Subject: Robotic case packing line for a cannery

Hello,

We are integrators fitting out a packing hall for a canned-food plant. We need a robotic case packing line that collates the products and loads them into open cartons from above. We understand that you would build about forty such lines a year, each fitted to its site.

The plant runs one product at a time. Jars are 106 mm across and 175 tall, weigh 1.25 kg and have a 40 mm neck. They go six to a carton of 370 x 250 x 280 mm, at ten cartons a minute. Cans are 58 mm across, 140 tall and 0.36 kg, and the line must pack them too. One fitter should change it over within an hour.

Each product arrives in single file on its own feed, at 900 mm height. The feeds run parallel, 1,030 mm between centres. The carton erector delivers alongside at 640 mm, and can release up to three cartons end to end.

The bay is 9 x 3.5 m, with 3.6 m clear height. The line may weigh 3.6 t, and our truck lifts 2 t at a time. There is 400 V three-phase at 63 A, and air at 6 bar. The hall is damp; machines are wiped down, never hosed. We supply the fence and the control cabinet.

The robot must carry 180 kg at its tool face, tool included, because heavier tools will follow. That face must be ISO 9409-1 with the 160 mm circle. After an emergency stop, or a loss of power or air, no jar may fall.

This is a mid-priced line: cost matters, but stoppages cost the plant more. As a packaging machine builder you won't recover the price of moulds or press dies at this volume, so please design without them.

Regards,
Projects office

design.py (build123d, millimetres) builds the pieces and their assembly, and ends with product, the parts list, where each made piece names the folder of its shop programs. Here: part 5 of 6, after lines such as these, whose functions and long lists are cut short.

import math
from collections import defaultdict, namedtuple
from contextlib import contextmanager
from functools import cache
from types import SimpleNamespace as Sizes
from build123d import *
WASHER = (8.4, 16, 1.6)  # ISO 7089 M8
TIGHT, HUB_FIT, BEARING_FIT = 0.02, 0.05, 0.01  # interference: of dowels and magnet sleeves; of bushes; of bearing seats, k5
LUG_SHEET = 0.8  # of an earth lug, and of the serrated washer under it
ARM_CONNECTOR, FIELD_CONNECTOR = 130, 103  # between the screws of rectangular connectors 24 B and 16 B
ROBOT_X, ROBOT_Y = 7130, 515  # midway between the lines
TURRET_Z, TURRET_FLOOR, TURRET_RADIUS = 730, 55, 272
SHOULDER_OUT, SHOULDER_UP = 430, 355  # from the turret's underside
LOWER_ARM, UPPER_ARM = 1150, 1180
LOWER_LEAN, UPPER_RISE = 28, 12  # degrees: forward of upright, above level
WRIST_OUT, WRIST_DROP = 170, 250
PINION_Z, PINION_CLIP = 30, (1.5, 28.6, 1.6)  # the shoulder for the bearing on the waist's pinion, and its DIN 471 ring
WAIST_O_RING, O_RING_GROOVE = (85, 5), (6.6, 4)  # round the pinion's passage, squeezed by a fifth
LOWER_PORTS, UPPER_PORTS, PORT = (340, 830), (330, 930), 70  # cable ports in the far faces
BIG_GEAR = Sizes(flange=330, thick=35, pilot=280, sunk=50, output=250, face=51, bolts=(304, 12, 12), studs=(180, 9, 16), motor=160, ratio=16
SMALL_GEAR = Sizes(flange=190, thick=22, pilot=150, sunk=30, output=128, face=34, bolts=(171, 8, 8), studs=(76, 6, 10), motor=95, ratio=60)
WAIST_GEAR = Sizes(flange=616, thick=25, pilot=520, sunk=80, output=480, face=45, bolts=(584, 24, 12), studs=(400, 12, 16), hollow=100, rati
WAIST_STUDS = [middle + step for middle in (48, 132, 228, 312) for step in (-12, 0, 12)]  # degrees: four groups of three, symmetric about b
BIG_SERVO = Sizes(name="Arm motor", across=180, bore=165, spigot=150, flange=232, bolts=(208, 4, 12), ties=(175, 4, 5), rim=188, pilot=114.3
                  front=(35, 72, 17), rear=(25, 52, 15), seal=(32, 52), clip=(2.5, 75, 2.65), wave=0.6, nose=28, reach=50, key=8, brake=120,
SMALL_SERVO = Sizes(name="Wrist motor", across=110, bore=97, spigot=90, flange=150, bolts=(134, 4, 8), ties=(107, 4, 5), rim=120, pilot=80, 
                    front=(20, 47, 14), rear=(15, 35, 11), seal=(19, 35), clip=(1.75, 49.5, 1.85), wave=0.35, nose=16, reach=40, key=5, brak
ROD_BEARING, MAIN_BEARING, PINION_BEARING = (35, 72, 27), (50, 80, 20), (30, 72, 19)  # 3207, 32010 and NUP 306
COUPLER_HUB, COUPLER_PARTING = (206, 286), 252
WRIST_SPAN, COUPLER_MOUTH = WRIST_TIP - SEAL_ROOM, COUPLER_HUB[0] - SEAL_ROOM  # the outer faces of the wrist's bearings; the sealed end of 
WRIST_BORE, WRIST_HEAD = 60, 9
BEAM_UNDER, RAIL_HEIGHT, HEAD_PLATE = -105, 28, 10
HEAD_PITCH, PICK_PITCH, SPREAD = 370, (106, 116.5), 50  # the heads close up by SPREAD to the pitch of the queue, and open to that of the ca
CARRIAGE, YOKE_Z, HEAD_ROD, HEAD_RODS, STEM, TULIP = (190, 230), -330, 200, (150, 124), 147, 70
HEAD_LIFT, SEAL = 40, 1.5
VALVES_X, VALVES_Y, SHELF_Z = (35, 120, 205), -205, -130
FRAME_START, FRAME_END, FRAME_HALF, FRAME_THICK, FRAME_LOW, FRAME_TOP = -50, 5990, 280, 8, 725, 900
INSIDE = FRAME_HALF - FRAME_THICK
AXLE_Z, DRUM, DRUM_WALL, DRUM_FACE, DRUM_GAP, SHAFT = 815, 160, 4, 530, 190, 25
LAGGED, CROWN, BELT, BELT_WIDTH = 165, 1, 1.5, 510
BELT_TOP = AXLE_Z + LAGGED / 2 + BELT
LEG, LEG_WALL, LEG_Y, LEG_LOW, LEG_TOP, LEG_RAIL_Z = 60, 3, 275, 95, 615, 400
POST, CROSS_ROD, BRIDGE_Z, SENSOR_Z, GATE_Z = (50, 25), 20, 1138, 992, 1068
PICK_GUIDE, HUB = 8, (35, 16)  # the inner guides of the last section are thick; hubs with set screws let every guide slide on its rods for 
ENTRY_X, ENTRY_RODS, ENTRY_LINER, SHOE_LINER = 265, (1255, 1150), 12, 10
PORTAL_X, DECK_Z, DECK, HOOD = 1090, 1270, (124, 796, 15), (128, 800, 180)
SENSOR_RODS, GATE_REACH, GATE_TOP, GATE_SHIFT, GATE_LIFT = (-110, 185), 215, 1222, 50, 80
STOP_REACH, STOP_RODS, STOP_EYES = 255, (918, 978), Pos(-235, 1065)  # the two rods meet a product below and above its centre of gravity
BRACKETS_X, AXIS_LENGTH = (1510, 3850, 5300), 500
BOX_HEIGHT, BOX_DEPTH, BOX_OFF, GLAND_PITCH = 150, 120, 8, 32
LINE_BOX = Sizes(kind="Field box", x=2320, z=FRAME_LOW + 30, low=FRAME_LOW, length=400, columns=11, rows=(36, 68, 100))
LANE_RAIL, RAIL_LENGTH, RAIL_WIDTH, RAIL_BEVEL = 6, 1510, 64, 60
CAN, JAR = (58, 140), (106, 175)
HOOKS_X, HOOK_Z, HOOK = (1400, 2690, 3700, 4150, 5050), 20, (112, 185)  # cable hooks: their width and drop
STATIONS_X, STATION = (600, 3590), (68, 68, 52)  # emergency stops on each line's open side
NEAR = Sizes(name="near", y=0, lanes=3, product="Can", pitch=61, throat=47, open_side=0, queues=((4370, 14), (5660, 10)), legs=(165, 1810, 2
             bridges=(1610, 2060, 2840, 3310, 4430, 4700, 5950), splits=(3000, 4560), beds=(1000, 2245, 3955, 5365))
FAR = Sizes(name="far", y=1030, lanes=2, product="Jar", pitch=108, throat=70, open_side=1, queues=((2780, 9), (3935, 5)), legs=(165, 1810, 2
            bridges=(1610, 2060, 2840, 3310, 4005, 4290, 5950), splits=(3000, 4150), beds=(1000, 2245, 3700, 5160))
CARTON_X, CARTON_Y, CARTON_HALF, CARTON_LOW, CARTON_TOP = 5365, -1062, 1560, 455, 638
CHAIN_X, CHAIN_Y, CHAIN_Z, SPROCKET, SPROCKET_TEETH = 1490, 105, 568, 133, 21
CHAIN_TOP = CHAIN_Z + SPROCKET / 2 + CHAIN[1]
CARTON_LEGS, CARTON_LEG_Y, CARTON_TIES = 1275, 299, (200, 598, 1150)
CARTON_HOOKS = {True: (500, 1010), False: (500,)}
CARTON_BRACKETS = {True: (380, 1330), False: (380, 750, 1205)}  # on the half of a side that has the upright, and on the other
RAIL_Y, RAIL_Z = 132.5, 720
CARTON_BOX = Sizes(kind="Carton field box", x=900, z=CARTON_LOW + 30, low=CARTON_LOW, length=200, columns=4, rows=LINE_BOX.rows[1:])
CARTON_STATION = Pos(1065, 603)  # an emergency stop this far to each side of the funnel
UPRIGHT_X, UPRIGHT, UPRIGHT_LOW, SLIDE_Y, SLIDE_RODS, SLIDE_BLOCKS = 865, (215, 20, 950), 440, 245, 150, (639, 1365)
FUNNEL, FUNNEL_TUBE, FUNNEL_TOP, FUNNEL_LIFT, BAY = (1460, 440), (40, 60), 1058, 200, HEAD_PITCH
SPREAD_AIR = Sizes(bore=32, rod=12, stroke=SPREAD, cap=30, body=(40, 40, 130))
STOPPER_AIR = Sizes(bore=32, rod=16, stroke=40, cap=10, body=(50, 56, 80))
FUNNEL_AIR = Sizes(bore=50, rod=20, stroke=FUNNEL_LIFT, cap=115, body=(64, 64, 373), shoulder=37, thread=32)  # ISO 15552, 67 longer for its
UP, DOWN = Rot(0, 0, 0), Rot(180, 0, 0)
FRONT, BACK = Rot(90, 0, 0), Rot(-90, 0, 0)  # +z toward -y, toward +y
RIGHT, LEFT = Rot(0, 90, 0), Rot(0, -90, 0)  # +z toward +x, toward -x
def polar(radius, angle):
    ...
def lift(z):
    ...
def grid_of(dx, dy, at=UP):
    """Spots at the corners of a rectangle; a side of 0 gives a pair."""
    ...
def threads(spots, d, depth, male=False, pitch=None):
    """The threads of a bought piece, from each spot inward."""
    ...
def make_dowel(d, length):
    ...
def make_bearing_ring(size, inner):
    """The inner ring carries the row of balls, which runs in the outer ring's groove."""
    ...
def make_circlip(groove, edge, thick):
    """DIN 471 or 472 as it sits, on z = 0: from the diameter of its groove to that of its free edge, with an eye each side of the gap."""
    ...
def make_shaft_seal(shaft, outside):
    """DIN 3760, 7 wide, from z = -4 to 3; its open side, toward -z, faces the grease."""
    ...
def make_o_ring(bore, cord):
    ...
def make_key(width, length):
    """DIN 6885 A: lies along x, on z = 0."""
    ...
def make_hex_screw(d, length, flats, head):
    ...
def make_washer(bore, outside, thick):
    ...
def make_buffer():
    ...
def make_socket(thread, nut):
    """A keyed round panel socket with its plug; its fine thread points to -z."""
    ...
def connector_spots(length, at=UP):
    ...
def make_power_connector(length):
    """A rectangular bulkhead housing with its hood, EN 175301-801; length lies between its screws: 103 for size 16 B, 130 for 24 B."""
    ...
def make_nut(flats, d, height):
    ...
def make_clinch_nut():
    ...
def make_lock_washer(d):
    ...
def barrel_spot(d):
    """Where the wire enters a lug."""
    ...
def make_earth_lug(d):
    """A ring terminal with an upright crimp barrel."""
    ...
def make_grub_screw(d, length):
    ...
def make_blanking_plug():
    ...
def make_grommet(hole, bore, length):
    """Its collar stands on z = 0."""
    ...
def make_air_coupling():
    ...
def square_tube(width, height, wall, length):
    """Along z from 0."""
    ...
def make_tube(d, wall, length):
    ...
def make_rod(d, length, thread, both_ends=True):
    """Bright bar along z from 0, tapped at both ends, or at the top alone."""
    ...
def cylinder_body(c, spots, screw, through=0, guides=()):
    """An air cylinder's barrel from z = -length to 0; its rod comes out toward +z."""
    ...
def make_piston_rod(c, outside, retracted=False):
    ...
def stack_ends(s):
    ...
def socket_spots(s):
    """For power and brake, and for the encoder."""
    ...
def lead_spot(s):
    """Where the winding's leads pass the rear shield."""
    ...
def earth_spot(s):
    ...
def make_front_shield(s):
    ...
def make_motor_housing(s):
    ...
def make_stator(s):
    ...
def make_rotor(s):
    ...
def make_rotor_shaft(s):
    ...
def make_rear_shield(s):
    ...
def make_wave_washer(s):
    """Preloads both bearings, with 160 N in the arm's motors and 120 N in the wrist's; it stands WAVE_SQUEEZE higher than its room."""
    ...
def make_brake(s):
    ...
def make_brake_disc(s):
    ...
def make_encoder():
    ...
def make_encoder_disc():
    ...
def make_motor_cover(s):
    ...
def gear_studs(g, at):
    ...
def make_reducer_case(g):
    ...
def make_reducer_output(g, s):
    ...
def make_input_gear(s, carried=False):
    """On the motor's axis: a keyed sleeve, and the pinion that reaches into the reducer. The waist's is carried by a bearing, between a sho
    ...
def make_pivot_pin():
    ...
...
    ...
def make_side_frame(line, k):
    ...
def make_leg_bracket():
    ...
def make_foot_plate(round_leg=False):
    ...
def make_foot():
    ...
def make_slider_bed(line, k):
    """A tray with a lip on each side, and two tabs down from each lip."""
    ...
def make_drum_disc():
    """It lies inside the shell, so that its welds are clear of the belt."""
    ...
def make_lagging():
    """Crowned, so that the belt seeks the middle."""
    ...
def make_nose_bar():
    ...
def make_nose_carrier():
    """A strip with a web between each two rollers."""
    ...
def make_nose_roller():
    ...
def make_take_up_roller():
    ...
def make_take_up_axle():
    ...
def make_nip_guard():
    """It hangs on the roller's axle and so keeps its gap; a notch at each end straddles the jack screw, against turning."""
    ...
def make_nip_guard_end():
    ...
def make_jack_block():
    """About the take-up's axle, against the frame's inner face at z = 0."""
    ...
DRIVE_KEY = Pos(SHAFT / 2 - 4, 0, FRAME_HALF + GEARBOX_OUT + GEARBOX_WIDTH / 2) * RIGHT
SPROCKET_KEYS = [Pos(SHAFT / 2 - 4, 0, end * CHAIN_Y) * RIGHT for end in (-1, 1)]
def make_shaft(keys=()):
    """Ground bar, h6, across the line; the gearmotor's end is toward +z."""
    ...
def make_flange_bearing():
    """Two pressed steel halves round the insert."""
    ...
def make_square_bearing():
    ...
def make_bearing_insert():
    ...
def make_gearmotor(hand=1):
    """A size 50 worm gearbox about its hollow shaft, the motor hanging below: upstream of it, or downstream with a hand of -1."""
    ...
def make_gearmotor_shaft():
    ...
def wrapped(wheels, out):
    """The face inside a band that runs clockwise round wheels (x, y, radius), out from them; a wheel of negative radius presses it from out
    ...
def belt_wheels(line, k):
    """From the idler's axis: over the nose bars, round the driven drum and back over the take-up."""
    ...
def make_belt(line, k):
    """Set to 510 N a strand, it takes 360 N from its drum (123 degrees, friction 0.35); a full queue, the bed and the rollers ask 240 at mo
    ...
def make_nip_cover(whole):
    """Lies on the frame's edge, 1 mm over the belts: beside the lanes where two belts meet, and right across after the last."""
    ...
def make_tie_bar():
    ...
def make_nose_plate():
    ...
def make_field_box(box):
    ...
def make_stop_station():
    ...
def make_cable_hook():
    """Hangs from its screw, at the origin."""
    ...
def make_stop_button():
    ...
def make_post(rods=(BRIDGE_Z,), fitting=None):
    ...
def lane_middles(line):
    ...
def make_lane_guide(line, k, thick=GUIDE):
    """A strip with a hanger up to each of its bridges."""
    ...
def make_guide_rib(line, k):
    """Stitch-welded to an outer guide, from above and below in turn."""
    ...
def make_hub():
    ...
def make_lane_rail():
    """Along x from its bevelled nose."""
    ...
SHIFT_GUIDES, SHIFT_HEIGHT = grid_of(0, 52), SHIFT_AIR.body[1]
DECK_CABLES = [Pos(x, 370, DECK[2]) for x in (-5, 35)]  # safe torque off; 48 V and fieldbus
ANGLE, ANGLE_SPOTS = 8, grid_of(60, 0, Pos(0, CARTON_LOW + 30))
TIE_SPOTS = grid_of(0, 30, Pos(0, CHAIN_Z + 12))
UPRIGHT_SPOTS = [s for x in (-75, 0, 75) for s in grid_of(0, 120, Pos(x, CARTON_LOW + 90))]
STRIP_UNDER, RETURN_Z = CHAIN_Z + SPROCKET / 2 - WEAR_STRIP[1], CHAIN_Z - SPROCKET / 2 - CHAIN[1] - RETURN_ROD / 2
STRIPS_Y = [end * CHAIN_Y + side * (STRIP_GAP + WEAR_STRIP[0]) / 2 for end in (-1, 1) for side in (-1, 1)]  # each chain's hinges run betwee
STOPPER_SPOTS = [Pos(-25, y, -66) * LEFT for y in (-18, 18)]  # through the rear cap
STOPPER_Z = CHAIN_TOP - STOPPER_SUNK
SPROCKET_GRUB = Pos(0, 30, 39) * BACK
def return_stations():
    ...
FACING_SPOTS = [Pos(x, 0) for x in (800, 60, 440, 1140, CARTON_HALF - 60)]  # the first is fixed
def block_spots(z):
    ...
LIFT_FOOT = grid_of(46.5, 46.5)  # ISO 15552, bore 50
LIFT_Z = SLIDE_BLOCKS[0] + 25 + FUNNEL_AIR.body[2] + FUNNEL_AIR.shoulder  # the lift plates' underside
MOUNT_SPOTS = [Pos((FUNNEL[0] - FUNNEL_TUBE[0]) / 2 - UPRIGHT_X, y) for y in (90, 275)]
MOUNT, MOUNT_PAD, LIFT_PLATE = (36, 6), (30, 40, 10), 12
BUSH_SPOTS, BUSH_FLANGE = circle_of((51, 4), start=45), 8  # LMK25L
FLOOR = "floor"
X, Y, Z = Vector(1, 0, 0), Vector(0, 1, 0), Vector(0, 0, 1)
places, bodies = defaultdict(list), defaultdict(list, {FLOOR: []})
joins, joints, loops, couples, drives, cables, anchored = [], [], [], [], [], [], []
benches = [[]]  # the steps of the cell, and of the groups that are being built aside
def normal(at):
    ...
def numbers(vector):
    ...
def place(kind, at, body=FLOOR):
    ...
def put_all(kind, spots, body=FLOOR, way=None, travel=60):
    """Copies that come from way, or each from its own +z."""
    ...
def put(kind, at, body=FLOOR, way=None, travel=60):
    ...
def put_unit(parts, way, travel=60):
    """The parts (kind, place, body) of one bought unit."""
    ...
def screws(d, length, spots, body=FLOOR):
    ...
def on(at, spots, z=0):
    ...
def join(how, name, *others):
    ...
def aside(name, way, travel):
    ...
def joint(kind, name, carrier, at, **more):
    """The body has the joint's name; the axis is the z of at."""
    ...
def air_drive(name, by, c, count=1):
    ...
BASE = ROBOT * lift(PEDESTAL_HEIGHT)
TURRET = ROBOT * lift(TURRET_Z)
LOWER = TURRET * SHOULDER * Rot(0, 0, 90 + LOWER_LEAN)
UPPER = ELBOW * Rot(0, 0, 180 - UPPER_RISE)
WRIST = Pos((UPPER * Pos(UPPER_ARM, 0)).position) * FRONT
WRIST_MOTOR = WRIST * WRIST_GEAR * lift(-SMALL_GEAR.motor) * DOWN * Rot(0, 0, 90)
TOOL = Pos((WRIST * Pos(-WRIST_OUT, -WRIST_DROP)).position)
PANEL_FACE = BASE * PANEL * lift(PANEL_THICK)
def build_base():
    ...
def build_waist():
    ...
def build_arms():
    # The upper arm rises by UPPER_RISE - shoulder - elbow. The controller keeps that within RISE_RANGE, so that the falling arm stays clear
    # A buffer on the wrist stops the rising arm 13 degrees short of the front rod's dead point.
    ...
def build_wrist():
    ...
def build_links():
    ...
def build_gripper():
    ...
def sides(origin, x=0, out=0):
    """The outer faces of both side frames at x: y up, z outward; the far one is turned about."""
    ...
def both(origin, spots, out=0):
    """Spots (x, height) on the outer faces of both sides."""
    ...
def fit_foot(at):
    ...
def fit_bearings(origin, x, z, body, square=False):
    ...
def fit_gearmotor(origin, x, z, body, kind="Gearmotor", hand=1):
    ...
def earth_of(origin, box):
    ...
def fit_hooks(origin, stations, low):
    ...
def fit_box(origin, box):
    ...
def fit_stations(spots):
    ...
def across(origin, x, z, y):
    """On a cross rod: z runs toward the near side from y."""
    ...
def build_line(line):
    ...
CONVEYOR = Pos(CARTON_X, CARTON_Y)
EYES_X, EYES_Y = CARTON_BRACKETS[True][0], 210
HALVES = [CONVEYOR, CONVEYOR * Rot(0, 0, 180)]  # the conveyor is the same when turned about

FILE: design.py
def build_carton_conveyor():
    stations = (-CARTON_LEGS, 0, CARTON_LEGS)
    with aside("carton legs", -Z, 20):
        stretcher = put("Stretcher", CONVEYOR * Pos(-CARTON_LEGS - 20, 0, 195) * RIGHT)
        for x in stations:
            tie = put("Leg tie", CONVEYOR * Pos(x, 0, 168), way=-Z)
            join("weld", tie, stretcher)
            for side, y in zip(sides(CONVEYOR, x, -FRAME_THICK), (-CARTON_LEG_Y, CARTON_LEG_Y)):
                leg = put("Round leg", low := CONVEYOR * Pos(x, y, LEG_LOW), way=normal(side))
                join("weld", leg, tie, put("Round foot plate", low, way=-Z), put("Leg angle", side, way=Z))
                fit_foot(CONVEYOR * Pos(x, y))
    ties = [end * x for x in CARTON_TIES for end in (-1, 1)]
    middle = FRAME_HALF - FRAME_THICK / 2
    with aside("carton frame", Z, 100):
        put("Carton side with upright", HALVES[1] * FRONT * lift(middle))
        put("Carton side", CONVEYOR * FRONT * lift(-middle), way=Y)
        put_all("Chain tie", [CONVEYOR * Pos(x, 0) * FRONT for x in ties], travel=20)
        strips = [half * Pos(0, y, STRIP_UNDER) for half in HALVES for y in STRIPS_Y]
        put_all("Wear strip", strips)
        put_all("Compression limiter", seats := [strip * Pos(x, 0) for strip in strips for x in CARTON_TIES[::2]], travel=22)
        screws(6, 25, [seat * lift(12) for seat in seats])
        at = CONVEYOR * Pos(-CARTON_TIES[1] + 35, 0, STOPPER_Z) * Rot(0, 0, 180)
        joint("slide", "carton stop", FLOOR, at, range=[-STOPPER_AIR.stroke, 0])
        air_drive("carton stop", put_unit([("Stopper cylinder", at, FLOOR), ("Stopper pin", at, "carton stop")], X), STOPPER_AIR)
        screws(6, 65, on(at, STOPPER_SPOTS))
        wheels = []
        for x, body, shaft in ((CHAIN_X, "carton idler", "Idler shaft"), (-CHAIN_X, "carton chains", "Sprocket shaft")):
            axle = CONVEYOR * Pos(x, 0, CHAIN_Z) * FRONT
            joint("hinge", body, FLOOR, axle)
            with aside(body, -Y, 60):
                put(shaft, axle, body)
                if x < 0:
                    put_all("Shaft key", on(axle, SPROCKET_KEYS), body, travel=10)
                wheels.append([put("Sprocket", axle * lift(end * CHAIN_Y), body, Y * -end, 400) for end in (-1, 1)])
                put_all("Grub screw", [axle * lift(end * CHAIN_Y) * SPROCKET_GRUB * lift(-9.5) for end in (-1, 1)], body, travel=20)
        chains = [place("Slat chain", CONVEYOR * Pos(0, y, CHAIN_Z) * FRONT) for y in (CHAIN_Y, -CHAIN_Y)]
        benches[-1].append({"put": chains, "in_place": "wound"})  # each is closed by its last hinge pin
        couples.append({"follows": "carton idler", "drive": "carton chains", "between": [wheels[0][0], wheels[1][0]], "belt": chains[0]})
        put("Carton side with upright", CONVEYOR * FRONT * lift(middle), travel=60)
        put("Carton side", HALVES[1] * FRONT * lift(-middle), way=-Y, travel=160)
        for x in return_stations():  # they carry the chains' lower strands
            with aside(f"return {x}", -Z, 100):
                rod = put("Return rod", across(CONVEYOR, x, RETURN_Z, INSIDE))
                for end in (-1, 1):
                    join("clamp", put("Return shoe", across(CONVEYOR, x, RETURN_Z, end * CHAIN_Y), way=Y * end, travel=220), rod)
        screws(8, 20, both(CONVEYOR, [Pos(x, 0) * s for x in ties for s in TIE_SPOTS] + [Pos(x, RETURN_Z) for x in return_stations()]))
    screws(8, 16, both(CONVEYOR, [Pos(x, 0) * s for x in stations for s in ANGLE_SPOTS]))
    for x, body in ((CHAIN_X, "carton idler"), (-CHAIN_X, "carton chains")):
        fit_bearings(CONVEYOR, x, CHAIN_Z, body, square=True)
    fit_gearmotor(CONVEYOR, -CHAIN_X, CHAIN_Z, "carton chains", "Carton gearmotor", -1)
    fit_box(CONVEYOR, CARTON_BOX)
    fit_hooks(CONVEYOR, [*CARTON_HOOKS[False], *(-x for x in CARTON_HOOKS[True])], CARTON_LOW)
    x, z, _ = CARTON_STATION.position
    fit_stations([sides(CONVEYOR, end * x)[0] * Pos(0, z) for end in (-1, 1)])
    brackets = [sides(half, x)[not upright] * Pos(0, CARTON_TOP) for half in HALVES for upright, stations in CARTON_BRACKETS.items() for x in stations]
    names = put_all("Rail bracket", brackets)
    screws(6, 12, [spot for bracket in brackets for spot in on(bracket, BRACKET_FOOT, 6)])
    for name, bracket in zip(names, brackets):  # two eyes look under the far rail for the first and the last carton
        if normal(bracket).Y > 0 and abs(bracket.position.X - CARTON_X) < EYES_X + 1:
            join("clamp", put("Photo-eye", bracket * Pos(0, RAIL_Z - CARTON_TOP, EYES_Y - FRAME_HALF), way=-Y, travel=85), name)
    rails = [(half * Pos(0, y, RAIL_Z) * facing, CARTON_BRACKETS[y < 0]) for half in HALVES for y, facing in ((RAIL_Y, FRONT), (-RAIL_Y, BACK))]
    for k, (rail, _) in enumerate(rails):
        with aside(f"carton rail {k + 1}", Z, 80):
            put("Carton rail", rail)
            put("Rail facing", rail)
            screws(4, 8, on(rail, FACING_SPOTS, 2))
    for rail, stations in rails:
        names = [place("Screw M6x16", rail * Pos(x, 0)) for x in stations]
        benches[-1].append({"put": names, "path": [numbers(normal(rail) * 30), [0, 0, 100]]})
    for k in (-1, 0, 1):
        join("rests", put("Carton", CONVEYOR * Pos(k * BAY, 0, CHAIN_TOP), travel=300), *chains)


def build_funnel():
    joint("slide", "funnel", FLOOR, CONVEYOR * lift(FUNNEL_TOP), range=[0, FUNNEL_LIFT])
    (length, width), (thick, deep) = FUNNEL, FUNNEL_TUBE
    slides = [half * Pos(UPRIGHT_X, -SLIDE_Y) for half in HALVES]
    for half, slide in zip(HALVES, slides):
        upright = sides(half, UPRIGHT_X)[0]
        with aside(f"upright {len(places['Upright']) + 1}", Z, 220):
            put("Slide block", block := slide * lift(SLIDE_BLOCKS[0]))
            put_all("Slide rod", grid_of(SLIDE_RODS, 0, block * lift(25)))
            screws(10, 45, grid_of(SLIDE_RODS, 0, block * DOWN))
            unit = put_unit([("Funnel cylinder", nose := block * lift(25 + FUNNEL_AIR.body[2]), FLOOR), ("Funnel piston rod", nose, "funnel")], Z)
            screws(8, 30, on(block * DOWN, LIFT_FOOT, -9))
            put("Upright", upright)
            screws(8, 25, on(upright, block_spots(SLIDE_BLOCKS[0]), 11))
        screws(8, 20, on(upright, UPRIGHT_SPOTS, 11))
    air_drive("funnel", unit, FUNNEL_AIR, 2)
    middle, span = FUNNEL_TOP - deep / 2, width - 2 * thick
    with aside("funnel", Z, 520):
        rails = [put("Funnel rail", half * Pos(-length / 2, (thick - width) / 2, middle) * RIGHT, "funnel") for half in HALVES]
        ends = [put("Funnel end", half * Pos((length - thick) / 2, span / 2, middle) * FRONT, "funnel", Z) for half in HALVES]
        bars = [put("Funnel bar", CONVEYOR * Pos((k - 1.5) * BAY, span / 2, FUNNEL_TOP - 20) * FRONT, "funnel", Z) for k in range(4)]
        for rail in rails:
            join("weld", rail, *ends, *bars)
        for k in (-1, 0, 1):
            for turn, rail, bar in ((0, rails[0], bars[k + 1]), (180, rails[1], bars[k + 2])):
                bay = CONVEYOR * Pos(k * BAY, 0) * Rot(0, 0, turn)
                join("weld", put("End flap", bay * Pos(10 - BAY / 2, 0, FUNNEL_TOP) * Rot(0, 0, 90) * FRONT, "funnel", Z), bar)
                join("weld", put("Side flap", bay, "funnel", -Z, 200), rail)
        for slide, end in zip(slides, ends):
            join("weld", end, *put_all("Mount pad", on(slide, MOUNT_SPOTS, FUNNEL_TOP), "funnel"))
    for half, slide in zip(HALVES, slides):
        under, top = slide * lift(LIFT_Z), slide * lift(LIFT_Z + LIFT_PLATE)
        with aside(f"lift plate {len(places['Lift plate']) + 1}", Z, 400):
            put("Lift plate", under, "funnel")
            put_all("Slide bush", bushes := grid_of(SLIDE_RODS, 0, top), "funnel", travel=110)
            screws(5, 20, [s for bush in bushes for s in on(bush, BUSH_SPOTS, BUSH_FLANGE)], "funnel")
            put_all("Rubber mount", on(top, MOUNT_SPOTS) + [under * s * DOWN for s in MOUNT_SPOTS], "funnel", travel=10)
            put_all("Mount sleeve", on(under, MOUNT_SPOTS, -MOUNT[1]), "funnel", travel=30)
        screws(8, 35, on(top, MOUNT_SPOTS, MOUNT[1] + 3), "funnel")
        put("Rod nut", top, "funnel")
        put("Slide block", block := slide * lift(SLIDE_BLOCKS[1]))
        screws(10, 45, grid_of(SLIDE_RODS, 0, block * lift(25)))
        screws(8, 25, on(sides(half, UPRIGHT_X)[0], block_spots(SLIDE_BLOCKS[1]), 11))


def build_packing_station():
    with aside("packing station", -Y, 800):
        build_carton_conveyor()
        build_funnel()


# ================================================================ cables and hoses
POWER, DATA, HOSE, LEAD = (12, "light grey plastic"), (7, "light grey plastic"), (8, "light grey plastic"), (4, "light grey plastic")
WIRE, EARTH, PICKER_HOSE = (2.5, "red plastic"), (3, "#9bbf2a plastic"), (6, "black plastic")
BEND, BUNDLE, WAIST_BUNDLE = 3.3, 13, 18  # bend radius in diameters; radii on which the arm's cables lie side by side
COIL_RADIUS, COIL_TURNS, COIL_Z = 152, 3, (60, 18)  # the gripper's lines wind round the tool flange; a turn of it either way takes them to radius 114 or 228


def run(body, at, *corners):
    return [(body, (at * Pos(*corner)).position) for corner in corners]


def rounded(corners, d):
    ways = [(b - a).normalized() for (_, a), (_, b) in zip(corners, corners[1:])]
    through = [(*corners[0], ways[0])]
    for (body, point), before, after in zip(corners[1:], ways, ways[1:]):
        back = BEND * d * math.tan(math.radians(before.get_angle(after)) / 2)
        through += [(body, point - before * back, before), (body, point + after * back, after)] if back > 0.5 else [(body, point, after)]
    return through + [(*corners[-1], ways[-1])]


def lay(kind, corners, coil=(), onward=()):
    """A cable along corners (body, point); it may go on through the points (body, point, way) of a coil, and along more corners."""
    d, finish = kind
    through = rounded(corners, d) + (list(coil) + rounded(onward, d) if coil else [])
    cables.append({"d": d, "finish": finish, "through": [[body, numbers(point), numbers(way)] for body, point, way in through]})


def strand(corners, angle, radius=BUNDLE):
    """One cable of a bundle whose middle runs along corners."""
    ways = [(b - a).normalized() for (_, a), (_, b) in zip(corners, corners[1:])]
    out, found = Plane((0, 0, 0), x_dir=Y.cross(ways[0]), z_dir=ways[0]).from_local_coords(polar(radius, angle)), []
    for (body, point), before, after in zip(corners, ways[:1] + ways, ways + ways[-1:]):
        mitre = out.dot(after) / (1 + before.dot(after))
        found.append((body, point + out - before * mitre))
        out -= (before + after) * mitre
    return found


def plug(s, at, k, body, out=50):
    """The last straight into a motor's power (0) or encoder (1) socket."""
    return run(body, at * socket_spots(s)[k], (0, 0, 34 + out), (0, 0, 34))


def wire_motor(s, at, body):
    winding, wall, hole = stack_ends(s)[1] + s.heads, s.spigot / 2 - 2, lead_spot(s).position.X
    low, high = (spot.position.Z for spot in socket_spots(s))
    for angle in (0, 120, 240):
        dx, dy = polar(1.6, angle)
        lay(WIRE, run(body, at, (wall, dy, low - 8), (hole + dx, dy, low - 14), (hole + dx, dy, winding)))
    for dy in (-1.6, 1.6):
        lay(WIRE, run(body, at, (wall, dy, low + 5), (s.brake / 2, dy, low + 5)))
    x, y, z = (earth_spot(s) * lift(LUG_SHEET) * barrel_spot(4)).position
    lay(EARTH, run(body, at, (wall, -3, low + 8), (x, y, low + 8), (x, y, z)))
    lay(LEAD, run(body, at, (wall, 0, high - 2), (21, 0, high - 2)))


def wire_arm():
    waist_motor, board = TURRET * WAIST_MOTOR, BASE * PANEL * BOARD_AT * DOWN * lift(13.6)
    shoulder_motor, elbow_motor = (gear * lift(-BIG_GEAR.motor) * DOWN for gear in (TURRET * SHOULDER_GEAR, UPPER * ELBOW_GEAR))
    for s, at, body in ((BIG_SERVO, waist_motor, "waist"), (BIG_SERVO, shoulder_motor, "waist"), (BIG_SERVO, elbow_motor, "elbow"), (SMALL_SERVO, WRIST_MOTOR, "wrist")):
        wire_motor(s, at, body)
    signal, bus, air, cell = (PANEL_FACE * spot * DOWN * lift(z) for spot, z in ((PANEL_SIGNAL, 8), (PANEL_BUS, 8), (PANEL_AIR, 6), (PANEL_CELL, 50)))
    poles = [PANEL_FACE * PANEL_POWER * Pos(26 * k - 39, 0) * DOWN for k in range(4)]
    headers = [board * spot * lift(7) for spot in ENCODER_HEADERS]
    lay(DATA, run(FLOOR, board * CABINET_HEADER, (0, 0, 7), (0, 0, 40)) + run(FLOOR, signal, (0, 0, 60), (0, 0, 0)))
    for dx in (-1.3, 1.3):
        lay(WIRE, run(FLOOR, board * CELL_HEADER, (dx, 0, 7), (dx, 0, 52 + dx)) + run(FLOOR, cell, (-dx, 0, 20 + dx), (-dx, 0, 0)))

    # From the base's clamp the cables hang in a loop in the pedestal, so that 1.1 m of them take the waist's twist.
    x, _, z = (BASE_CLAMP * lift(clamp_axis(WAIST_BORE))).position
    to_turret = run(FLOOR, BASE, (x + 40, 0, z), (160, 0, z), (160, 0, -260), (0, 0, -260)) + run("waist", TURRET, (0, 0, TURRET_FLOOR), (0, 0, 170))

    def rising(start, lane):
        """From the panel through the hollow of the waist."""
        return run(FLOOR, start, (0, 0, 0), (0, 0, 40)) + strand(to_turret, 36 * lane, WAIST_BUNDLE)

    (low, high), (first, second) = LOWER_PORTS, UPPER_PORTS
    clamp, lower, upper = ((at * lift(clamp_axis(ARM_BORE))).position for at in (CABLE_CLAMP, LOWER_CLAMP, UPPER_CLAMP))
    to_elbow = (run("waist", TURRET, (-110, 30, 330), (-200, clamp.Y, clamp.Z), (clamp.X - 110, clamp.Y, clamp.Z), (-450, 160, 810))  # past the clamp, a loop for the shoulder's range
                + run("shoulder", LOWER, (low + 60, 0, -150), (low, 0, 20), (low, 0, 172), (high, 0, 172), (high, 0, lower.Z), (high, -220, lower.Z), (LOWER_ARM - 180, -290, -90))
                + run("elbow", UPPER, (-210, -130, -190), (-20, -165, -150), (150, -140, -150)))  # a loop that reaches round the motor when the elbow is folded
    to_wrist = (run("elbow", UPPER, (first, -150, upper.Z), (first, 0, upper.Z), (first, 0, 4), (second, 0, 4), (second, 0, -125), (UPPER_ARM - 130, -30, -160))
                + run("wrist", WRIST, (-20, 40, -170)))
    for k, (kind, starts) in enumerate(((POWER, poles), (DATA, headers))):
        lay(kind, rising(starts[0], k) + run("waist", TURRET, (130, 75 + 15 * k, 260 + 20 * k)) + plug(BIG_SERVO, waist_motor, k, "waist", 60))
        lay(kind, rising(starts[1], 2 + k) + run("waist", TURRET, (-130, 90 - 15 * k, 260)) + plug(BIG_SERVO, shoulder_motor, k, "waist", 70))
        lay(kind, rising(starts[2], 4 + k) + strand(to_elbow, 180 * k) + plug(BIG_SERVO, elbow_motor, k, "elbow", 90))
        lay(kind, rising(starts[3], 6 + k) + strand(to_elbow + to_wrist, 60 + 180 * k) + plug(SMALL_SERVO, WRIST_MOTOR, k, "wrist", 70))
    cheek, beam = ((at * lift(clamp_axis(TOOL_BORE))).position for at in (WRIST_CLAMP, ADAPTER_CLAMP))
    for k, (kind, start, beside) in enumerate(((DATA, bus, -4.5), (HOSE, air, 4.5))):
        y, z, radius, (top, foot), quarters = VALVES_Y + 20 * k - 10, SHELF_Z + 70 - 30 * k, COIL_RADIUS + beside, COIL_Z, 4 * COIL_TURNS
        to_coil = (run("wrist", WRIST, (cheek.X + beside, -45, cheek.Z), (cheek.X + beside, top - WRIST_DROP, cheek.Z)) + run("wrist", TOOL, (60, radius, top), (0, radius, top)))
        coil = [("wrist" if 2 * n <= quarters else "flange", (TOOL * Pos(*polar(radius, 90 + 90 * n), top + (foot - top) * n / quarters)).position, Vector(polar(1, 180 + 90 * n)))
                for n in range(1, quarters)]
        to_valves = run("flange", TOOL, (0, radius, foot), (-90, radius, foot - 6), (beam.X - beside, 70, beam.Z), (beam.X - beside, -110, beam.Z), (VALVES_X[0] - 95, y, z), (VALVES_X[0] - 30, y, z))
        lay(kind, rising(start, 8 + k) + strand(to_elbow + to_wrist, 120 + 180 * k) + to_coil, coil, to_valves)
        for a, b in zip(VALVES_X, VALVES_X[1:]):
            lay(kind, run("flange", TOOL, (a + 30, y, z), (b - 30, y, z)))


def wire_gripper():
    """To each cylinder goes a twin hose with the lead of its switches."""
    for k, x in zip((-1, 0, 1), VALVES_X):
        head, body, slide = TOOL * Pos(k * HEAD_PITCH, 0), f"spread {2 + k}" if k else "flange", f"head {2 + k}"
        plate = head * lift(YOKE_Z - HEAD_PLATE - HEAD_ROD)

        def down(dx, dy, z):
            return run("flange", TOOL, (x + dx, VALVES_Y + dy, SHELF_Z), (x + dx, VALVES_Y + dy, z))

        lay(HOSE, down(0, 8, -205 - 10 * k) + run(body, head, (0, -160, -205 - 10 * k), (0, -95, -205 - 10 * k)))
        lay(HOSE, down(0, -8, -250) + run(slide, head, (30, -130, -330), (0, -90, -410)) + run(slide, plate, (0, 0, 90), (0, 0, 26)))
        lay(LEAD, down(-9 * (k or 1), 0, SHELF_Z - 28) + run("flange", TOOL, (x, SHELF_LIP + 25, SHELF_Z - 28), (x, SHELF_LIP + 8.5, SHELF_Z - 28)))
        if k:
            lay(HOSE, down(9 * k, 0, -170) + run("flange", TOOL, (k * (SPREAD_X - 110), SPREAD_Y, -170), (k * (SPREAD_X - 110), SPREAD_Y, SPREAD_Z - 20)))
        for spot in PICK_SPOTS:
            end = spot.position
            start = end.normalized() * 14
            lay(PICKER_HOSE, run(slide, plate, (start.X, start.Y, 26), (start.X, start.Y, 50), (end.X, end.Y, 50), (end.X, end.Y, 26)))


def wire_box(origin, box, runs):
    """A field box's earth wire, and its runs (kind, corners): each leaves by its own gland, and lies in the hooks until it is abreast of its first corner."""
    lug = earth_of(origin, box) * lift(LUG_SHEET) * barrel_spot(6)
    lay(EARTH, run(FLOOR, lug, (box_earth(box).position.X - box.x - box.length / 2, 0, 30), (0, 0, 30), (0, 0, 0)))
    runs = sorted(((corners[0][1].X - origin.position.X, kind, corners) for kind, corners in runs), key=lambda r: r[0])
    parting = sum(x < box.x for x, *_ in runs) // len(box.rows)  # from this column the runs go both ways, and each further column lies one layer higher
    for k, (x, kind, corners) in enumerate(runs):
        along, out = gland_places(box)[k]
        y, z = FRAME_HALF + out, box.low + HOOK_Z - HOOK[1] + 5 + 9 * abs(k // len(box.rows) - parting)
        lay(kind, run(FLOOR, origin, (box.x + along, y, box.z - BOX_HEIGHT / 2), (box.x + along, y, z), (x, y, z)) + corners)


def wire_line(line):
    origin, under, top = Pos(0, line.y), FRAME_LOW - 35, DECK_Z + DECK[2] + 115
    runs = [(HOSE, run(FLOOR, origin, (x - MOTOR_OFFSET, MOTOR_FACE, under - 60))) for x in line.drives]
    for spot, socket in zip(DECK_CABLES, (PORTAL_X - 30, PORTAL_X - 6)):
        x, y, _ = (Pos(PORTAL_X, 0) * spot).position
        runs.append((DATA, run(FLOOR, origin, (x, y, FRAME_TOP), (x, y, top), (socket, 310, top), (socket, AXIS_LENGTH / 2 - 10, top))))
    for k, x in enumerate(line.bridges[2::3]):
        port, z = FRAME_HALF + POST[1] + 22, GATE_Z - SHIFT_HEIGHT / 2
        beam = run(f"{line.name} gate {k + 1} shift", origin * Pos(x + GATE_REACH, 0, GATE_TOP + 30), (-75, 350, 0), (-75, 0, 0), (-23, 0, 0))
        runs += [(HOSE, run(FLOOR, origin, (x - 100, port, GATE_Z - 100), (x - 100, port, z))), (HOSE, run(FLOOR, origin, (x - 115, -port, under), (x - 115, -port, z))),
                 (HOSE, run(FLOOR, origin, (x + 40, 365, GATE_Z - 60)) + beam)]
    side = (FRAME_HALF + STATION[2] / 2) * (1 if line.open_side else -1)
    runs += [(DATA, run(FLOOR, origin, (x, side, under), (x, side, AXLE_Z - 11))) for x in STATIONS_X]
    middles, (reach, high, _), counter, last = lane_middles(line), STOP_EYES.position, line.bridges[5], line.bridges[-1]
    eyes = [(x + dx, BRIDGE_Z + 14, x + math.copysign(48, dx), middles) for x in line.bridges[1:4:2] for dx in SENSOR_RODS]  # x, top, where the lead rises, lanes
    eyes += [(ENTRY_X + 22, ENTRY_RODS[1] + 18, ENTRY_X + 60, [0]), (counter, BRIDGE_Z + 18, counter - 170, middles), (last + reach, high + 14, last + reach + 60, middles)]
    for x, top, riser, across_line in eyes:
        for k, lane in enumerate(across_line):
            y, z = FRAME_HALF + 60 + 5 * k, top + 18 if x > PORTAL_X else ENTRY_RODS[0] + 34
            runs.append((LEAD, run(FLOOR, origin, (riser, y, FRAME_LOW + 40), (riser, y, z), (x + 5 * k, y, z), (x + 5 * k, lane, z), (x + 5 * k, lane, top))))
    wire_box(origin, LINE_BOX, runs)

def wire_carton_conveyor():
    port, stop, under = SLIDE_Y - 32, 35 - CARTON_TIES[1], CARTON_LOW - 70  # the runs cross below the chains' deepest sag
    ends = [[(MOTOR_OFFSET - CHAIN_X, MOTOR_FACE, under)], [(stop, 0, under), (stop, 0, STOPPER_Z - STOPPER_AIR.body[2])]]
    ends += [[(end * UPRIGHT_X, -end * (port - 32), under), (end * UPRIGHT_X, -end * (port - 32), 780), (end * UPRIGHT_X, -end * port, 780)] for end in (1, -1)]
    ends += [[(x - 24, FRAME_HALF + 55 + 10 * k, RAIL_Z - 20), (x - 24, EYES_Y + 10, RAIL_Z - 20)] for k, x in enumerate((-EYES_X, EYES_X))]
    (x, high, _), front = CARTON_STATION.position, -FRAME_HALF - STATION[2] / 2
    ends += [[(end * x, front, under), (end * x, front, high - 11)] for end in (1, -1)]
    wire_box(CONVEYOR, CARTON_BOX, [((HOSE, HOSE, LEAD, DATA)[k // 2], run(FLOOR, CONVEYOR, *corners)) for k, corners in enumerate(ends)])


# ================================================================ the work: pick from the far line, pack into the cartons
CLEAR = 260
PICK_X = FAR.bridges[-1] - STOP_REACH - 6 - JAR[0] / 2 - PICK_PITCH[0] - (HEAD_PITCH - SPREAD)  # over nine jars a lane, queued against the stop rods; the last is 4 mm off its picker
JAR_DROP = -YOKE_Z + 2 * HEAD_PLATE + HEAD_ROD + PICKER + 25 + JAR[1]  # from the tool flange to the jars' feet


def reaching(x, y, z):
    """The arm's four axes with the jars' feet about this point and the beam along the lines."""
    waist = math.degrees(math.atan2(ROBOT_Y - y, ROBOT_X - x))
    out, up = math.hypot(x - ROBOT_X, y - ROBOT_Y) - SHOULDER_OUT - WRIST_OUT, z + JAR_DROP + WRIST_DROP - TURRET_Z - SHOULDER_UP
    span = math.hypot(out, up)
    lean = math.degrees(math.atan2(out, up) - math.acos((LOWER_ARM**2 + span**2 - UPPER_ARM**2) / (2 * LOWER_ARM * span)))
    fold = math.degrees(math.acos((span**2 - LOWER_ARM**2 - UPPER_ARM**2) / (2 * LOWER_ARM * UPPER_ARM)))
    angles = {"waist": waist, "shoulder": lean - LOWER_LEAN, "elbow": fold - (90 - LOWER_LEAN - UPPER_RISE), "flange": -waist}
    return {name: round(angle, 3) for name, angle in angles.items()}


def straight(x, y, z0, z1, count, seconds):
    return [{"move": reaching(x, y, z0 + (z1 - z0) * (k + 1) / count), "seconds": round(seconds / count, 2), "steady": True} for k in range(count)]


def packing_cycle():
    """One pack is run at a time. This gripper is for the jars; for a run of cans it comes off the adapter whole, and a suction gripper takes its place."""
    above = TOOL.position.Z - JAR_DROP + CLEAR
    belts = {f"{line.name} belt {k}": 160 for line in (NEAR, FAR) for k in (1, 2, 3)}
    gates = {f"{line.name} gate {k}": -GATE_LIFT for line in (NEAR, FAR) for k in (1, 2)}
    shifts = {f"{gate} shift": GATE_SHIFT for gate in gates}
    closed, raised = dict.fromkeys(("spread 1", "spread 3"), -SPREAD), dict.fromkeys(("head 1", "head 2", "head 3"), -HEAD_LIFT)
    dividers = {f"{line.name} divider": side * (lane_middles(line)[0] + LANE_RAIL / 4) for line, side in ((NEAR, 1), (FAR, -1))}
    return [
        {"move": {**reaching(PICK_X, ROBOT_Y, above), **shifts, "carton chains": 160, "funnel": FUNNEL_LIFT * 0.8, "carton stop": -STOPPER_AIR.stroke}, "seconds": 0.6},
        {"move": {**reaching(PICK_X, FAR.y, above), **gates, **closed, **dividers, "funnel": 0, "carton stop": 0}, "seconds": 0.7},
        *straight(PICK_X, FAR.y, above, BELT_TOP + 2, 5, 0.75),
        *straight(PICK_X, FAR.y, BELT_TOP + 2, above, 5, 0.75),
        {"move": {**reaching(CARTON_X - 100, NEAR.y, above), **belts, **raised}, "seconds": 0.55, "steady": True},
        {"move": {**reaching(CARTON_X, CARTON_Y, FUNNEL_TOP + 100), **dict.fromkeys([*closed, *gates], 0), **{name: -y for name, y in dividers.items()}}, "seconds": 0.65, "steady": True},
        *straight(CARTON_X, CARTON_Y, FUNNEL_TOP + 100, CHAIN_TOP + 6, 6, 1.2),
        {"move": dict.fromkeys([*raised, *shifts], 0), "seconds": 0.4},
    ]


def copies(kind, piece):
    return [at * piece for at in places[kind]]


# ================================================================ pieces
STEEL, STAINLESS, ALLOY, IRON, DUCTILE = "mild steel S235", "stainless steel 304", "alloy steel 42CrMo4", "cast iron", "ductile iron"
ALUMINIUM, EXTRUDED, CAST_ALUMINIUM = "aluminium 6061-T6", "aluminium 6063-T6", "aluminium A356"
WHITE, DARK, GREEN, BRIGHT, STEEL_BLUE = "#e9ecee paint", "#2c2e32 paint", "#1d8a1d plastic", "#dfe3e6 paint", "#a5acd0 stainless steel"
ANODISED, BLACK_ANODISED, BLUE_ANODISED = "#dfe3e6 anodised aluminium", "#2c2e32 anodised aluminium", "#9ba5cf anodised aluminium"


def made(material, finish, **more):
    return {"material": material, "finish": finish, **more}


def bought(name, finish, grams, tapped_holes=None, **more):
    return {"bought": name, "finish": finish, "grams": grams, **({"threads": tapped_holes} if tapped_holes else {}), **more}


def belting(line, k):
    length = round(wrapped(belt_wheels(line, k), 0).outer_wire().length, -1)
    return bought(f"knife-edge fabric belt, polyurethane-impregnated for accumulation (friction 0.25), {BELT} x {BELT_WIDTH} x {length:.0f}", "#77756e rubber", round(0.85 * length), material="TPU")


def field_box(box, valves, grams):
    name = (f"field box IP65 {box.length} x {BOX_HEIGHT} x {BOX_DEPTH} with {len(gland_places(box))} glands M16 for 4 to 8 mm, the spare ones plugged: "
            f"terminals, fieldbus, {valves} 5/2 valves 24 V with regulators and flow controls")
    return bought(name, "light grey plastic", grams, threads(connector_spots(FIELD_CONNECTOR, FEED_SPOTS[0]), 4, 12) + threads(FEED_SPOTS[1:], 20, 12, pitch=1.5))


def stud_threads(g):
    return threads(gear_studs(g, lift(g.face)), g.studs[2], 2 * g.studs[2])


if __name__ == "__main__":
    build_base()
    build_waist()
    build_arms()
    build_wrist()
    build_links()
    build_gripper()
    build_line(NEAR)
    build_line(FAR)
    build_packing_station()
    wire_arm()
    wire_gripper()
    wire_line(NEAR)
    wire_line(FAR)
    wire_carton_conveyor()

    assembly = Compound(children=[
        *copies("Floor plate", make_pedestal_plate(False)),  # Floor plate
        *copies("Pedestal top", make_pedestal_plate(True)),  # Pedestal top
        *copies("Pedestal wall", make_pedestal_wall()),  # Pedestal wall
        *copies("Base", make_base()),  # Base
        *copies("Dowel 16x50", make_dowel(16 + TIGHT, 50)),  # Dowel 16x50
        *copies("Connector panel", make_connector_panel()),  # Connector panel
        *copies("Encoder board", make_encoder_board()),  # Encoder board
        *copies("Board pillar", make_board_pillar()),  # Board pillar
        *copies("Socket", make_socket(20, 27)),  # Socket
        *copies("Signal socket", make_socket(20, 26)),  # Signal socket
        *copies("Encoder socket", make_socket(16, 16)),  # Encoder socket
        *copies("Bus socket", make_socket(16, 17)),  # Bus socket
        *copies("Arm power connector", make_power_connector(ARM_CONNECTOR)),  # Arm power connector
        *copies("Field power connector", make_power_connector(FIELD_CONNECTOR)),  # Field power connector
        *copies("Cell holder", make_cell_holder()),  # Cell holder
        *copies("Air coupling", make_air_coupling()),  # Air coupling
        *copies("Lock nut", make_nut(24, 20, 3)),  # Lock nut
        *copies("Small lock nut", make_nut(19, 16, 3)),  # Small lock nut
        *copies("Earth lug M4", make_earth_lug(4)),  # Earth lug M4
        *copies("Lock washer M4", make_lock_washer(4)),  # Lock washer M4
        *copies("Earth lug M6", make_earth_lug(6)),  # Earth lug M6
        *copies("Lock washer M6", make_lock_washer(6)),  # Lock washer M6
        *copies("Turret", make_turret()),  # Turret
        *copies("Link bracket", make_link_bracket()),  # Link bracket
        *copies("Dowel 10x30", make_dowel(10 + TIGHT, 30)),  # Dowel 10x30
        *copies("Lower arm", make_lower_arm()),  # Lower arm
        *copies("Upper arm", make_upper_arm()),  # Upper arm
        *copies("Coupler", make_coupler()),  # Coupler
        *copies("Rear rod", make_rear_rod()),  # Rear rod
        *copies("Front rod", make_front_rod()),  # Front rod
        *copies("Wrist", make_wrist()),  # Wrist
        *copies("Blanking plug", make_blanking_plug()),  # Blanking plug
        *copies("Grease plug", make_grub_screw(12, 10)),  # Grease plug
        *copies("Port grommet", make_grommet(PORT + 1.5, 46, 14)),  # Port grommet
        *copies("Cable clamp", make_cable_clamp(ARM_BORE)),  # Cable clamp
        *copies("Base clamp", make_cable_clamp(WAIST_BORE)),  # Base clamp
        *copies("Tool clamp", make_cable_clamp(TOOL_BORE)),  # Tool clamp
        *copies("Waist clamp", make_waist_clamp()),  # Waist clamp
        *copies("Buffer", make_buffer()),  # Buffer
        *copies("Waist reducer case", make_reducer_case(WAIST_GEAR)),  # Waist reducer case
        *copies("Waist reducer output", make_reducer_output(WAIST_GEAR, BIG_SERVO)),  # Waist reducer output
        *copies("Waist reducer input gear", make_input_gear(BIG_SERVO, carried=True)),  # Waist reducer input gear
        *copies("Pinion bearing inner ring", make_bearing_ring(PINION_BEARING, True)),  # Pinion bearing inner ring
        *copies("Pinion bearing outer ring", make_bearing_ring(PINION_BEARING, False)),  # Pinion bearing outer ring
        *copies("Pinion circlip", make_circlip(PINION_CLIP[1], PINION_BEARING[0] + 6, PINION_CLIP[0])),  # Pinion circlip
        *copies("Waist O-ring", make_o_ring(*WAIST_O_RING)),  # Waist O-ring
        *copies("Arm reducer case", make_reducer_case(BIG_GEAR)),  # Arm reducer case
        *copies("Arm reducer output", make_reducer_output(BIG_GEAR, BIG_SERVO)),  # Arm reducer output
        *copies("Arm reducer input gear", make_input_gear(BIG_SERVO)),  # Arm reducer input gear
        *copies("Wrist reducer case", make_reducer_case(SMALL_GEAR)),  # Wrist reducer case
        *copies("Wrist reducer output", make_reducer_output(SMALL_GEAR, SMALL_SERVO)),  # Wrist reducer output
        *copies("Wrist reducer input gear", make_input_gear(SMALL_SERVO)),  # Wrist reducer input gear
        *copies("Arm motor front shield", make_front_shield(BIG_SERVO)),  # Arm motor front shield
        *copies("Arm motor housing", make_motor_housing(BIG_SERVO)),  # Arm motor housing
        *copies("Arm motor rear shield", make_rear_shield(BIG_SERVO)),  # Arm motor rear shield
        *copies("Arm motor shaft", make_rotor_shaft(BIG_SERVO)),  # Arm motor shaft
        *copies("Arm motor cover", make_motor_cover(BIG_SERVO)),  # Arm motor cover
        *copies("Arm motor stator", make_stator(BIG_SERVO)),  # Arm motor stator
        *copies("Arm motor rotor", make_rotor(BIG_SERVO)),  # Arm motor rotor
        *copies("Arm motor brake", make_brake(BIG_SERVO)),  # Arm motor brake
        *copies("Arm motor brake disc", make_brake_disc(BIG_SERVO)),  # Arm motor brake disc
        *copies("Arm motor seal", make_shaft_seal(*BIG_SERVO.seal)),  # Arm motor seal
        *copies("Arm motor circlip", make_circlip(BIG_SERVO.clip[1], BIG_SERVO.front[1] - 9, BIG_SERVO.clip[0])),  # Arm motor circlip
        *copies("Arm motor wave washer", make_wave_washer(BIG_SERVO)),  # Arm motor wave washer
        *copies("Arm motor key", make_key(BIG_SERVO.key, 28)),  # Arm motor key
        *copies("Arm motor front bearing inner ring", make_bearing_ring(BIG_SERVO.front, True)),  # Arm motor front bearing inner ring
        *copies("Arm motor front bearing outer ring", make_bearing_ring(BIG_SERVO.front, False)),  # Arm motor front bearing outer ring
        *copies("Arm motor rear bearing inner ring", make_bearing_ring(BIG_SERVO.rear, True)),  # Arm motor rear bearing inner ring
        *copies("Arm motor rear bearing outer ring", make_bearing_ring(BIG_SERVO.rear, False)),  # Arm motor rear bearing outer ring
        *copies("Wrist motor front shield", make_front_shield(SMALL_SERVO)),  # Wrist motor front shield
        *copies("Wrist motor housing", make_motor_housing(SMALL_SERVO)),  # Wrist motor housing
        *copies("Wrist motor rear shield", make_rear_shield(SMALL_SERVO)),  # Wrist motor rear shield
        *copies("Wrist motor shaft", make_rotor_shaft(SMALL_SERVO)),  # Wrist motor shaft
        *copies("Wrist motor cover", make_motor_cover(SMALL_SERVO)),  # Wrist motor cover
        *copies("Wrist motor stator", make_stator(SMALL_SERVO)),  # Wrist motor stator
        *copies("Wrist motor rotor", make_rotor(SMALL_SERVO)),  # Wrist motor rotor
        *copies("Wrist motor brake", make_brake(SMALL_SERVO)),  # Wrist motor brake
        *copies("Wrist motor brake disc", make_brake_disc(SMALL_SERVO)),  # Wrist motor brake disc
        *copies("Wrist motor seal", make_shaft_seal(*SMALL_SERVO.seal)),  # Wrist motor seal
        *copies("Wrist motor circlip", make_circlip(SMALL_SERVO.clip[1], SMALL_SERVO.front[1] - 6, SMALL_SERVO.clip[0])),  # Wrist motor circlip
        *copies("Wrist motor wave washer", make_wave_washer(SMALL_SERVO)),  # Wrist motor wave washer
        *copies("Wrist motor key", make_key(SMALL_SERVO.key, 28)),  # Wrist motor key
        *copies("Wrist motor front bearing inner ring", make_bearing_ring(SMALL_SERVO.front, True)),  # Wrist motor front bearing inner ring
        *copies("Wrist motor front bearing outer ring", make_bearing_ring(SMALL_SERVO.front, False)),  # Wrist motor front bearing outer ring
        *copies("Wrist motor rear bearing inner ring", make_bearing_ring(SMALL_SERVO.rear, True)),  # Wrist motor rear bearing inner ring
        *copies("Wrist motor rear bearing outer ring", make_bearing_ring(SMALL_SERVO.rear, False)),  # Wrist motor rear bearing outer ring
        *copies("Encoder", make_encoder()),  # Encoder
        *copies("Encoder disc", make_encoder_disc()),  # Encoder disc
        *copies("Pivot bearing inner ring", make_bearing_ring(ROD_BEARING, True)),  # Pivot bearing inner ring
        *copies("Pivot bearing outer ring", make_bearing_ring(ROD_BEARING, False)),  # Pivot bearing outer ring
        *copies("Main bearing inner ring", make_bearing_ring(MAIN_BEARING, True)),  # Main bearing inner ring
        *copies("Main bearing outer ring", make_bearing_ring(MAIN_BEARING, False)),  # Main bearing outer ring
        *copies("Pivot seal", make_shaft_seal(WRIST_BORE, MAIN_BEARING[1])),  # Pivot seal
        *copies("Pivot pin", make_pivot_pin()),  # Pivot pin
        *copies("Pivot spacer", make_pivot_spacer()),  # Pivot spacer
        *copies("Pivot cap", make_pivot_cap()),  # Pivot cap
        *copies("Elbow axle", make_elbow_axle()),  # Elbow axle
        *copies("Shoulder cover", make_shoulder_cover()),  # Shoulder cover
        *copies("Coupler cap", make_coupler_cap()),  # Coupler cap
        *copies("End washer", make_end_washer()),  # End washer
        *copies("Wrist shaft", make_wrist_shaft()),  # Wrist shaft
        *copies("Far wrist spacer", make_wrist_spacer()),  # Far wrist spacer
        *copies("Wrist sleeve", make_sleeve(2 * (WRIST_SPAN - MAIN_BEARING[2]))),  # Wrist sleeve
        *copies("Coupler sleeve", make_sleeve(COUPLER_HUB[1] - COUPLER_HUB[0] - 2 * MAIN_BEARING[2])),  # Coupler sleeve
        *copies("Trunnion bush", make_trunnion_bush()),  # Trunnion bush
        *copies("Tool flange", make_tool_flange()),  # Tool flange
        *copies("Balancer", make_balancer()),  # Balancer
        *copies("Balancer rod", make_balancer_rod()),  # Balancer rod
        *copies("Adapter", make_adapter()),  # Adapter
        *copies("Pilot", make_pilot()),  # Pilot
        *copies("Dowel 12x30", make_dowel(12.02, 30)),  # Dowel 12x30
        *copies("Beam", make_beam()),  # Beam
        *copies("Guide rail", make_guide_rail()),  # Guide rail
        *copies("Guide block", make_guide_block()),  # Guide block
        *copies("Fixed block", make_fixed_block()),  # Fixed block
        *copies("Spread cylinder", cylinder_body(SPREAD_AIR, spread_spots(), 5, 40)),  # Spread cylinder
        *copies("Spread rod", make_piston_rod(SPREAD_AIR, HEAD_PITCH + SPREAD_LUG - 8 - SPREAD_X)),  # Spread rod
        *copies("Spread lug", make_spread_lug()),  # Spread lug
        *copies("Carriage plate", make_carriage_plate()),  # Carriage plate
        *copies("Carriage cheek", make_carriage_cheek()),  # Carriage cheek
        *copies("Lift cylinder", make_lift_cylinder()),  # Lift cylinder
        *copies("Lift slide", make_lift_slide()),  # Lift slide
        *copies("Yoke plate", make_yoke_plate()),  # Yoke plate
        *copies("Head rod", make_rod(12, HEAD_ROD, 6)),  # Head rod
        *copies("Picker plate", make_picker_plate()),  # Picker plate
        *copies("Manifold", make_manifold()),  # Manifold
        *copies("Picker stem", make_picker_stem()),  # Picker stem
        *copies("Air fitting", make_air_fitting()),  # Air fitting
        *copies("Bonded seal", make_washer(12.7, 19, SEAL)),  # Bonded seal
        *copies("Gripping head", make_tulip()),  # Gripping head
        *copies("Valve shelf", make_valve_shelf()),  # Valve shelf
        *copies("Valve block", make_valve_block()),  # Valve block
        *copies("Pressure switch", make_pressure_switch()),  # Pressure switch
        *copies("First side frame", make_side_frame(NEAR, 0)),  # First side frame
        *copies("Second side frame", make_side_frame(NEAR, 1)),  # Second side frame
        *copies("Third near side frame", make_side_frame(NEAR, 2)),  # Third near side frame
        *copies("Last near side frame", make_side_frame(NEAR, 3)),  # Last near side frame
        *copies("Third far side frame", make_side_frame(FAR, 2)),  # Third far side frame
        *copies("Last far side frame", make_side_frame(FAR, 3)),  # Last far side frame
        *copies("Leg", square_tube(LEG, LEG, LEG_WALL, LEG_TOP - LEG_LOW)),  # Leg
        *copies("Leg rail", square_tube(40, LEG, LEG_WALL, 2 * LEG_Y - LEG)),  # Leg rail
        *copies("Leg bracket", make_leg_bracket()),  # Leg bracket
        *copies("Foot plate", make_foot_plate()),  # Foot plate
        *copies("Foot", make_foot()),  # Foot
        *copies("Nut M16", make_nut(24, 16, 14.8)),  # Nut M16
        *copies("Clinch nut", make_clinch_nut()),  # Clinch nut
        *copies("Slider bed 1525", make_slider_bed(NEAR, 0)),  # Slider bed 1525
        *copies("Slider bed 1295", make_slider_bed(NEAR, 1)),  # Slider bed 1295
        *copies("Slider bed 1595", make_slider_bed(NEAR, 2)),  # Slider bed 1595
        *copies("Slider bed 675", make_slider_bed(NEAR, 3)),  # Slider bed 675
        *copies("Slider bed 1215", make_slider_bed(FAR, 2)),  # Slider bed 1215
        *copies("Slider bed 1055", make_slider_bed(FAR, 3)),  # Slider bed 1055
        *copies("Tie bar", make_tie_bar()),  # Tie bar
        *copies("Nose plate", make_nose_plate()),  # Nose plate
        *copies("Nose bar", make_nose_bar()),  # Nose bar
        *copies("Nose roller carrier", make_nose_carrier()),  # Nose roller carrier
        *copies("Nose roller", make_nose_roller()),  # Nose roller
        *copies("Nip cover", make_nip_cover(False)),  # Nip cover
        *copies("End cover", make_nip_cover(True)),  # End cover
        *copies("Drum shell", make_tube(DRUM, DRUM_WALL, DRUM_FACE)),  # Drum shell
        *copies("Drum disc", make_drum_disc()),  # Drum disc
        *copies("Drum lagging", make_lagging()),  # Drum lagging
        *copies("Take-up roller", make_take_up_roller()),  # Take-up roller
        *copies("Take-up axle", make_take_up_axle()),  # Take-up axle
        *copies("Nip guard", make_nip_guard()),  # Nip guard
        *copies("Nip guard end", make_nip_guard_end()),  # Nip guard end
        *copies("Jack block", make_jack_block()),  # Jack block
        *copies("Jack screw", make_hex_screw(8, 100, 13, 5.3)),  # Jack screw
        *copies("Washer M8", make_washer(*WASHER)),  # Washer M8
        *copies("Idler shaft", make_shaft()),  # Idler shaft
        *copies("Drive shaft", make_shaft([DRIVE_KEY])),  # Drive shaft
        *copies("Shaft key", make_key(8, 70)),  # Shaft key
        *copies("Flange bearing", make_flange_bearing()),  # Flange bearing
        *copies("Square bearing", make_square_bearing()),  # Square bearing
        *copies("Bearing insert", make_bearing_insert()),  # Bearing insert
        *copies("Square bearing insert", make_bearing_insert()),  # Square bearing insert
        *copies("Grub screw", make_grub_screw(6, 8)),  # Grub screw
        *copies("Gearmotor", make_gearmotor()),  # Gearmotor
        *copies("Carton gearmotor", make_gearmotor(-1)),  # Carton gearmotor
        *copies("Gearmotor shaft", make_gearmotor_shaft()),  # Gearmotor shaft
        *copies("Gearbox spacer", make_tube(16, 3, GEARBOX_OUT)),  # Gearbox spacer
        *copies("Belt 2885", make_belt(NEAR, 0)),  # Belt 2885
        *copies("Belt 1655", make_belt(NEAR, 1)),  # Belt 1655
        *copies("Belt 735", make_belt(NEAR, 2)),  # Belt 735
        *copies("Belt 1275", make_belt(FAR, 1)),  # Belt 1275
        *copies("Belt 1115", make_belt(FAR, 2)),  # Belt 1115
        *copies("Field box", make_field_box(LINE_BOX)),  # Field box
        *copies("Carton field box", make_field_box(CARTON_BOX)),  # Carton field box
        *copies("Cable hook", make_cable_hook()),  # Cable hook
        *copies("Stop station", make_stop_station()),  # Stop station
        *copies("Stop button", make_stop_button()),  # Stop button
        *copies("Bridge post", make_post()),  # Bridge post
        *copies("Sensor post", make_post(fitting=SENSOR_Z)),  # Sensor post
        *copies("Gate post", make_post(fitting=GATE_Z)),  # Gate post
        *copies("Entry post", make_post(ENTRY_RODS)),  # Entry post
        *copies("Cross rod", make_rod(CROSS_ROD, 2 * FRAME_HALF - 0.5, 8)),  # Cross rod
        *copies("Guide hub", make_hub()),  # Guide hub
        *copies("First lane guide", make_lane_guide(NEAR, 0)),  # First lane guide
        *copies("Second near lane guide", make_lane_guide(NEAR, 1)),  # Second near lane guide
        *copies("Last near lane guide", make_lane_guide(NEAR, 2)),  # Last near lane guide
        *copies("Second far lane guide", make_lane_guide(FAR, 1)),  # Second far lane guide
        *copies("Last far lane guide", make_lane_guide(FAR, 2)),  # Last far lane guide
        *copies("Last near lane divider", make_lane_guide(NEAR, 2, PICK_GUIDE)),  # Last near lane divider
        *copies("Last far lane divider", make_lane_guide(FAR, 2, PICK_GUIDE)),  # Last far lane divider
        *copies("First guide rib", make_guide_rib(NEAR, 0)),  # First guide rib
        *copies("Second near guide rib", make_guide_rib(NEAR, 1)),  # Second near guide rib
        *copies("Last near guide rib", make_guide_rib(NEAR, 2)),  # Last near guide rib
        *copies("Second far guide rib", make_guide_rib(FAR, 1)),  # Second far guide rib
        *copies("Last far guide rib", make_guide_rib(FAR, 2)),  # Last far guide rib
        *copies("Lane rail", make_lane_rail()),  # Lane rail
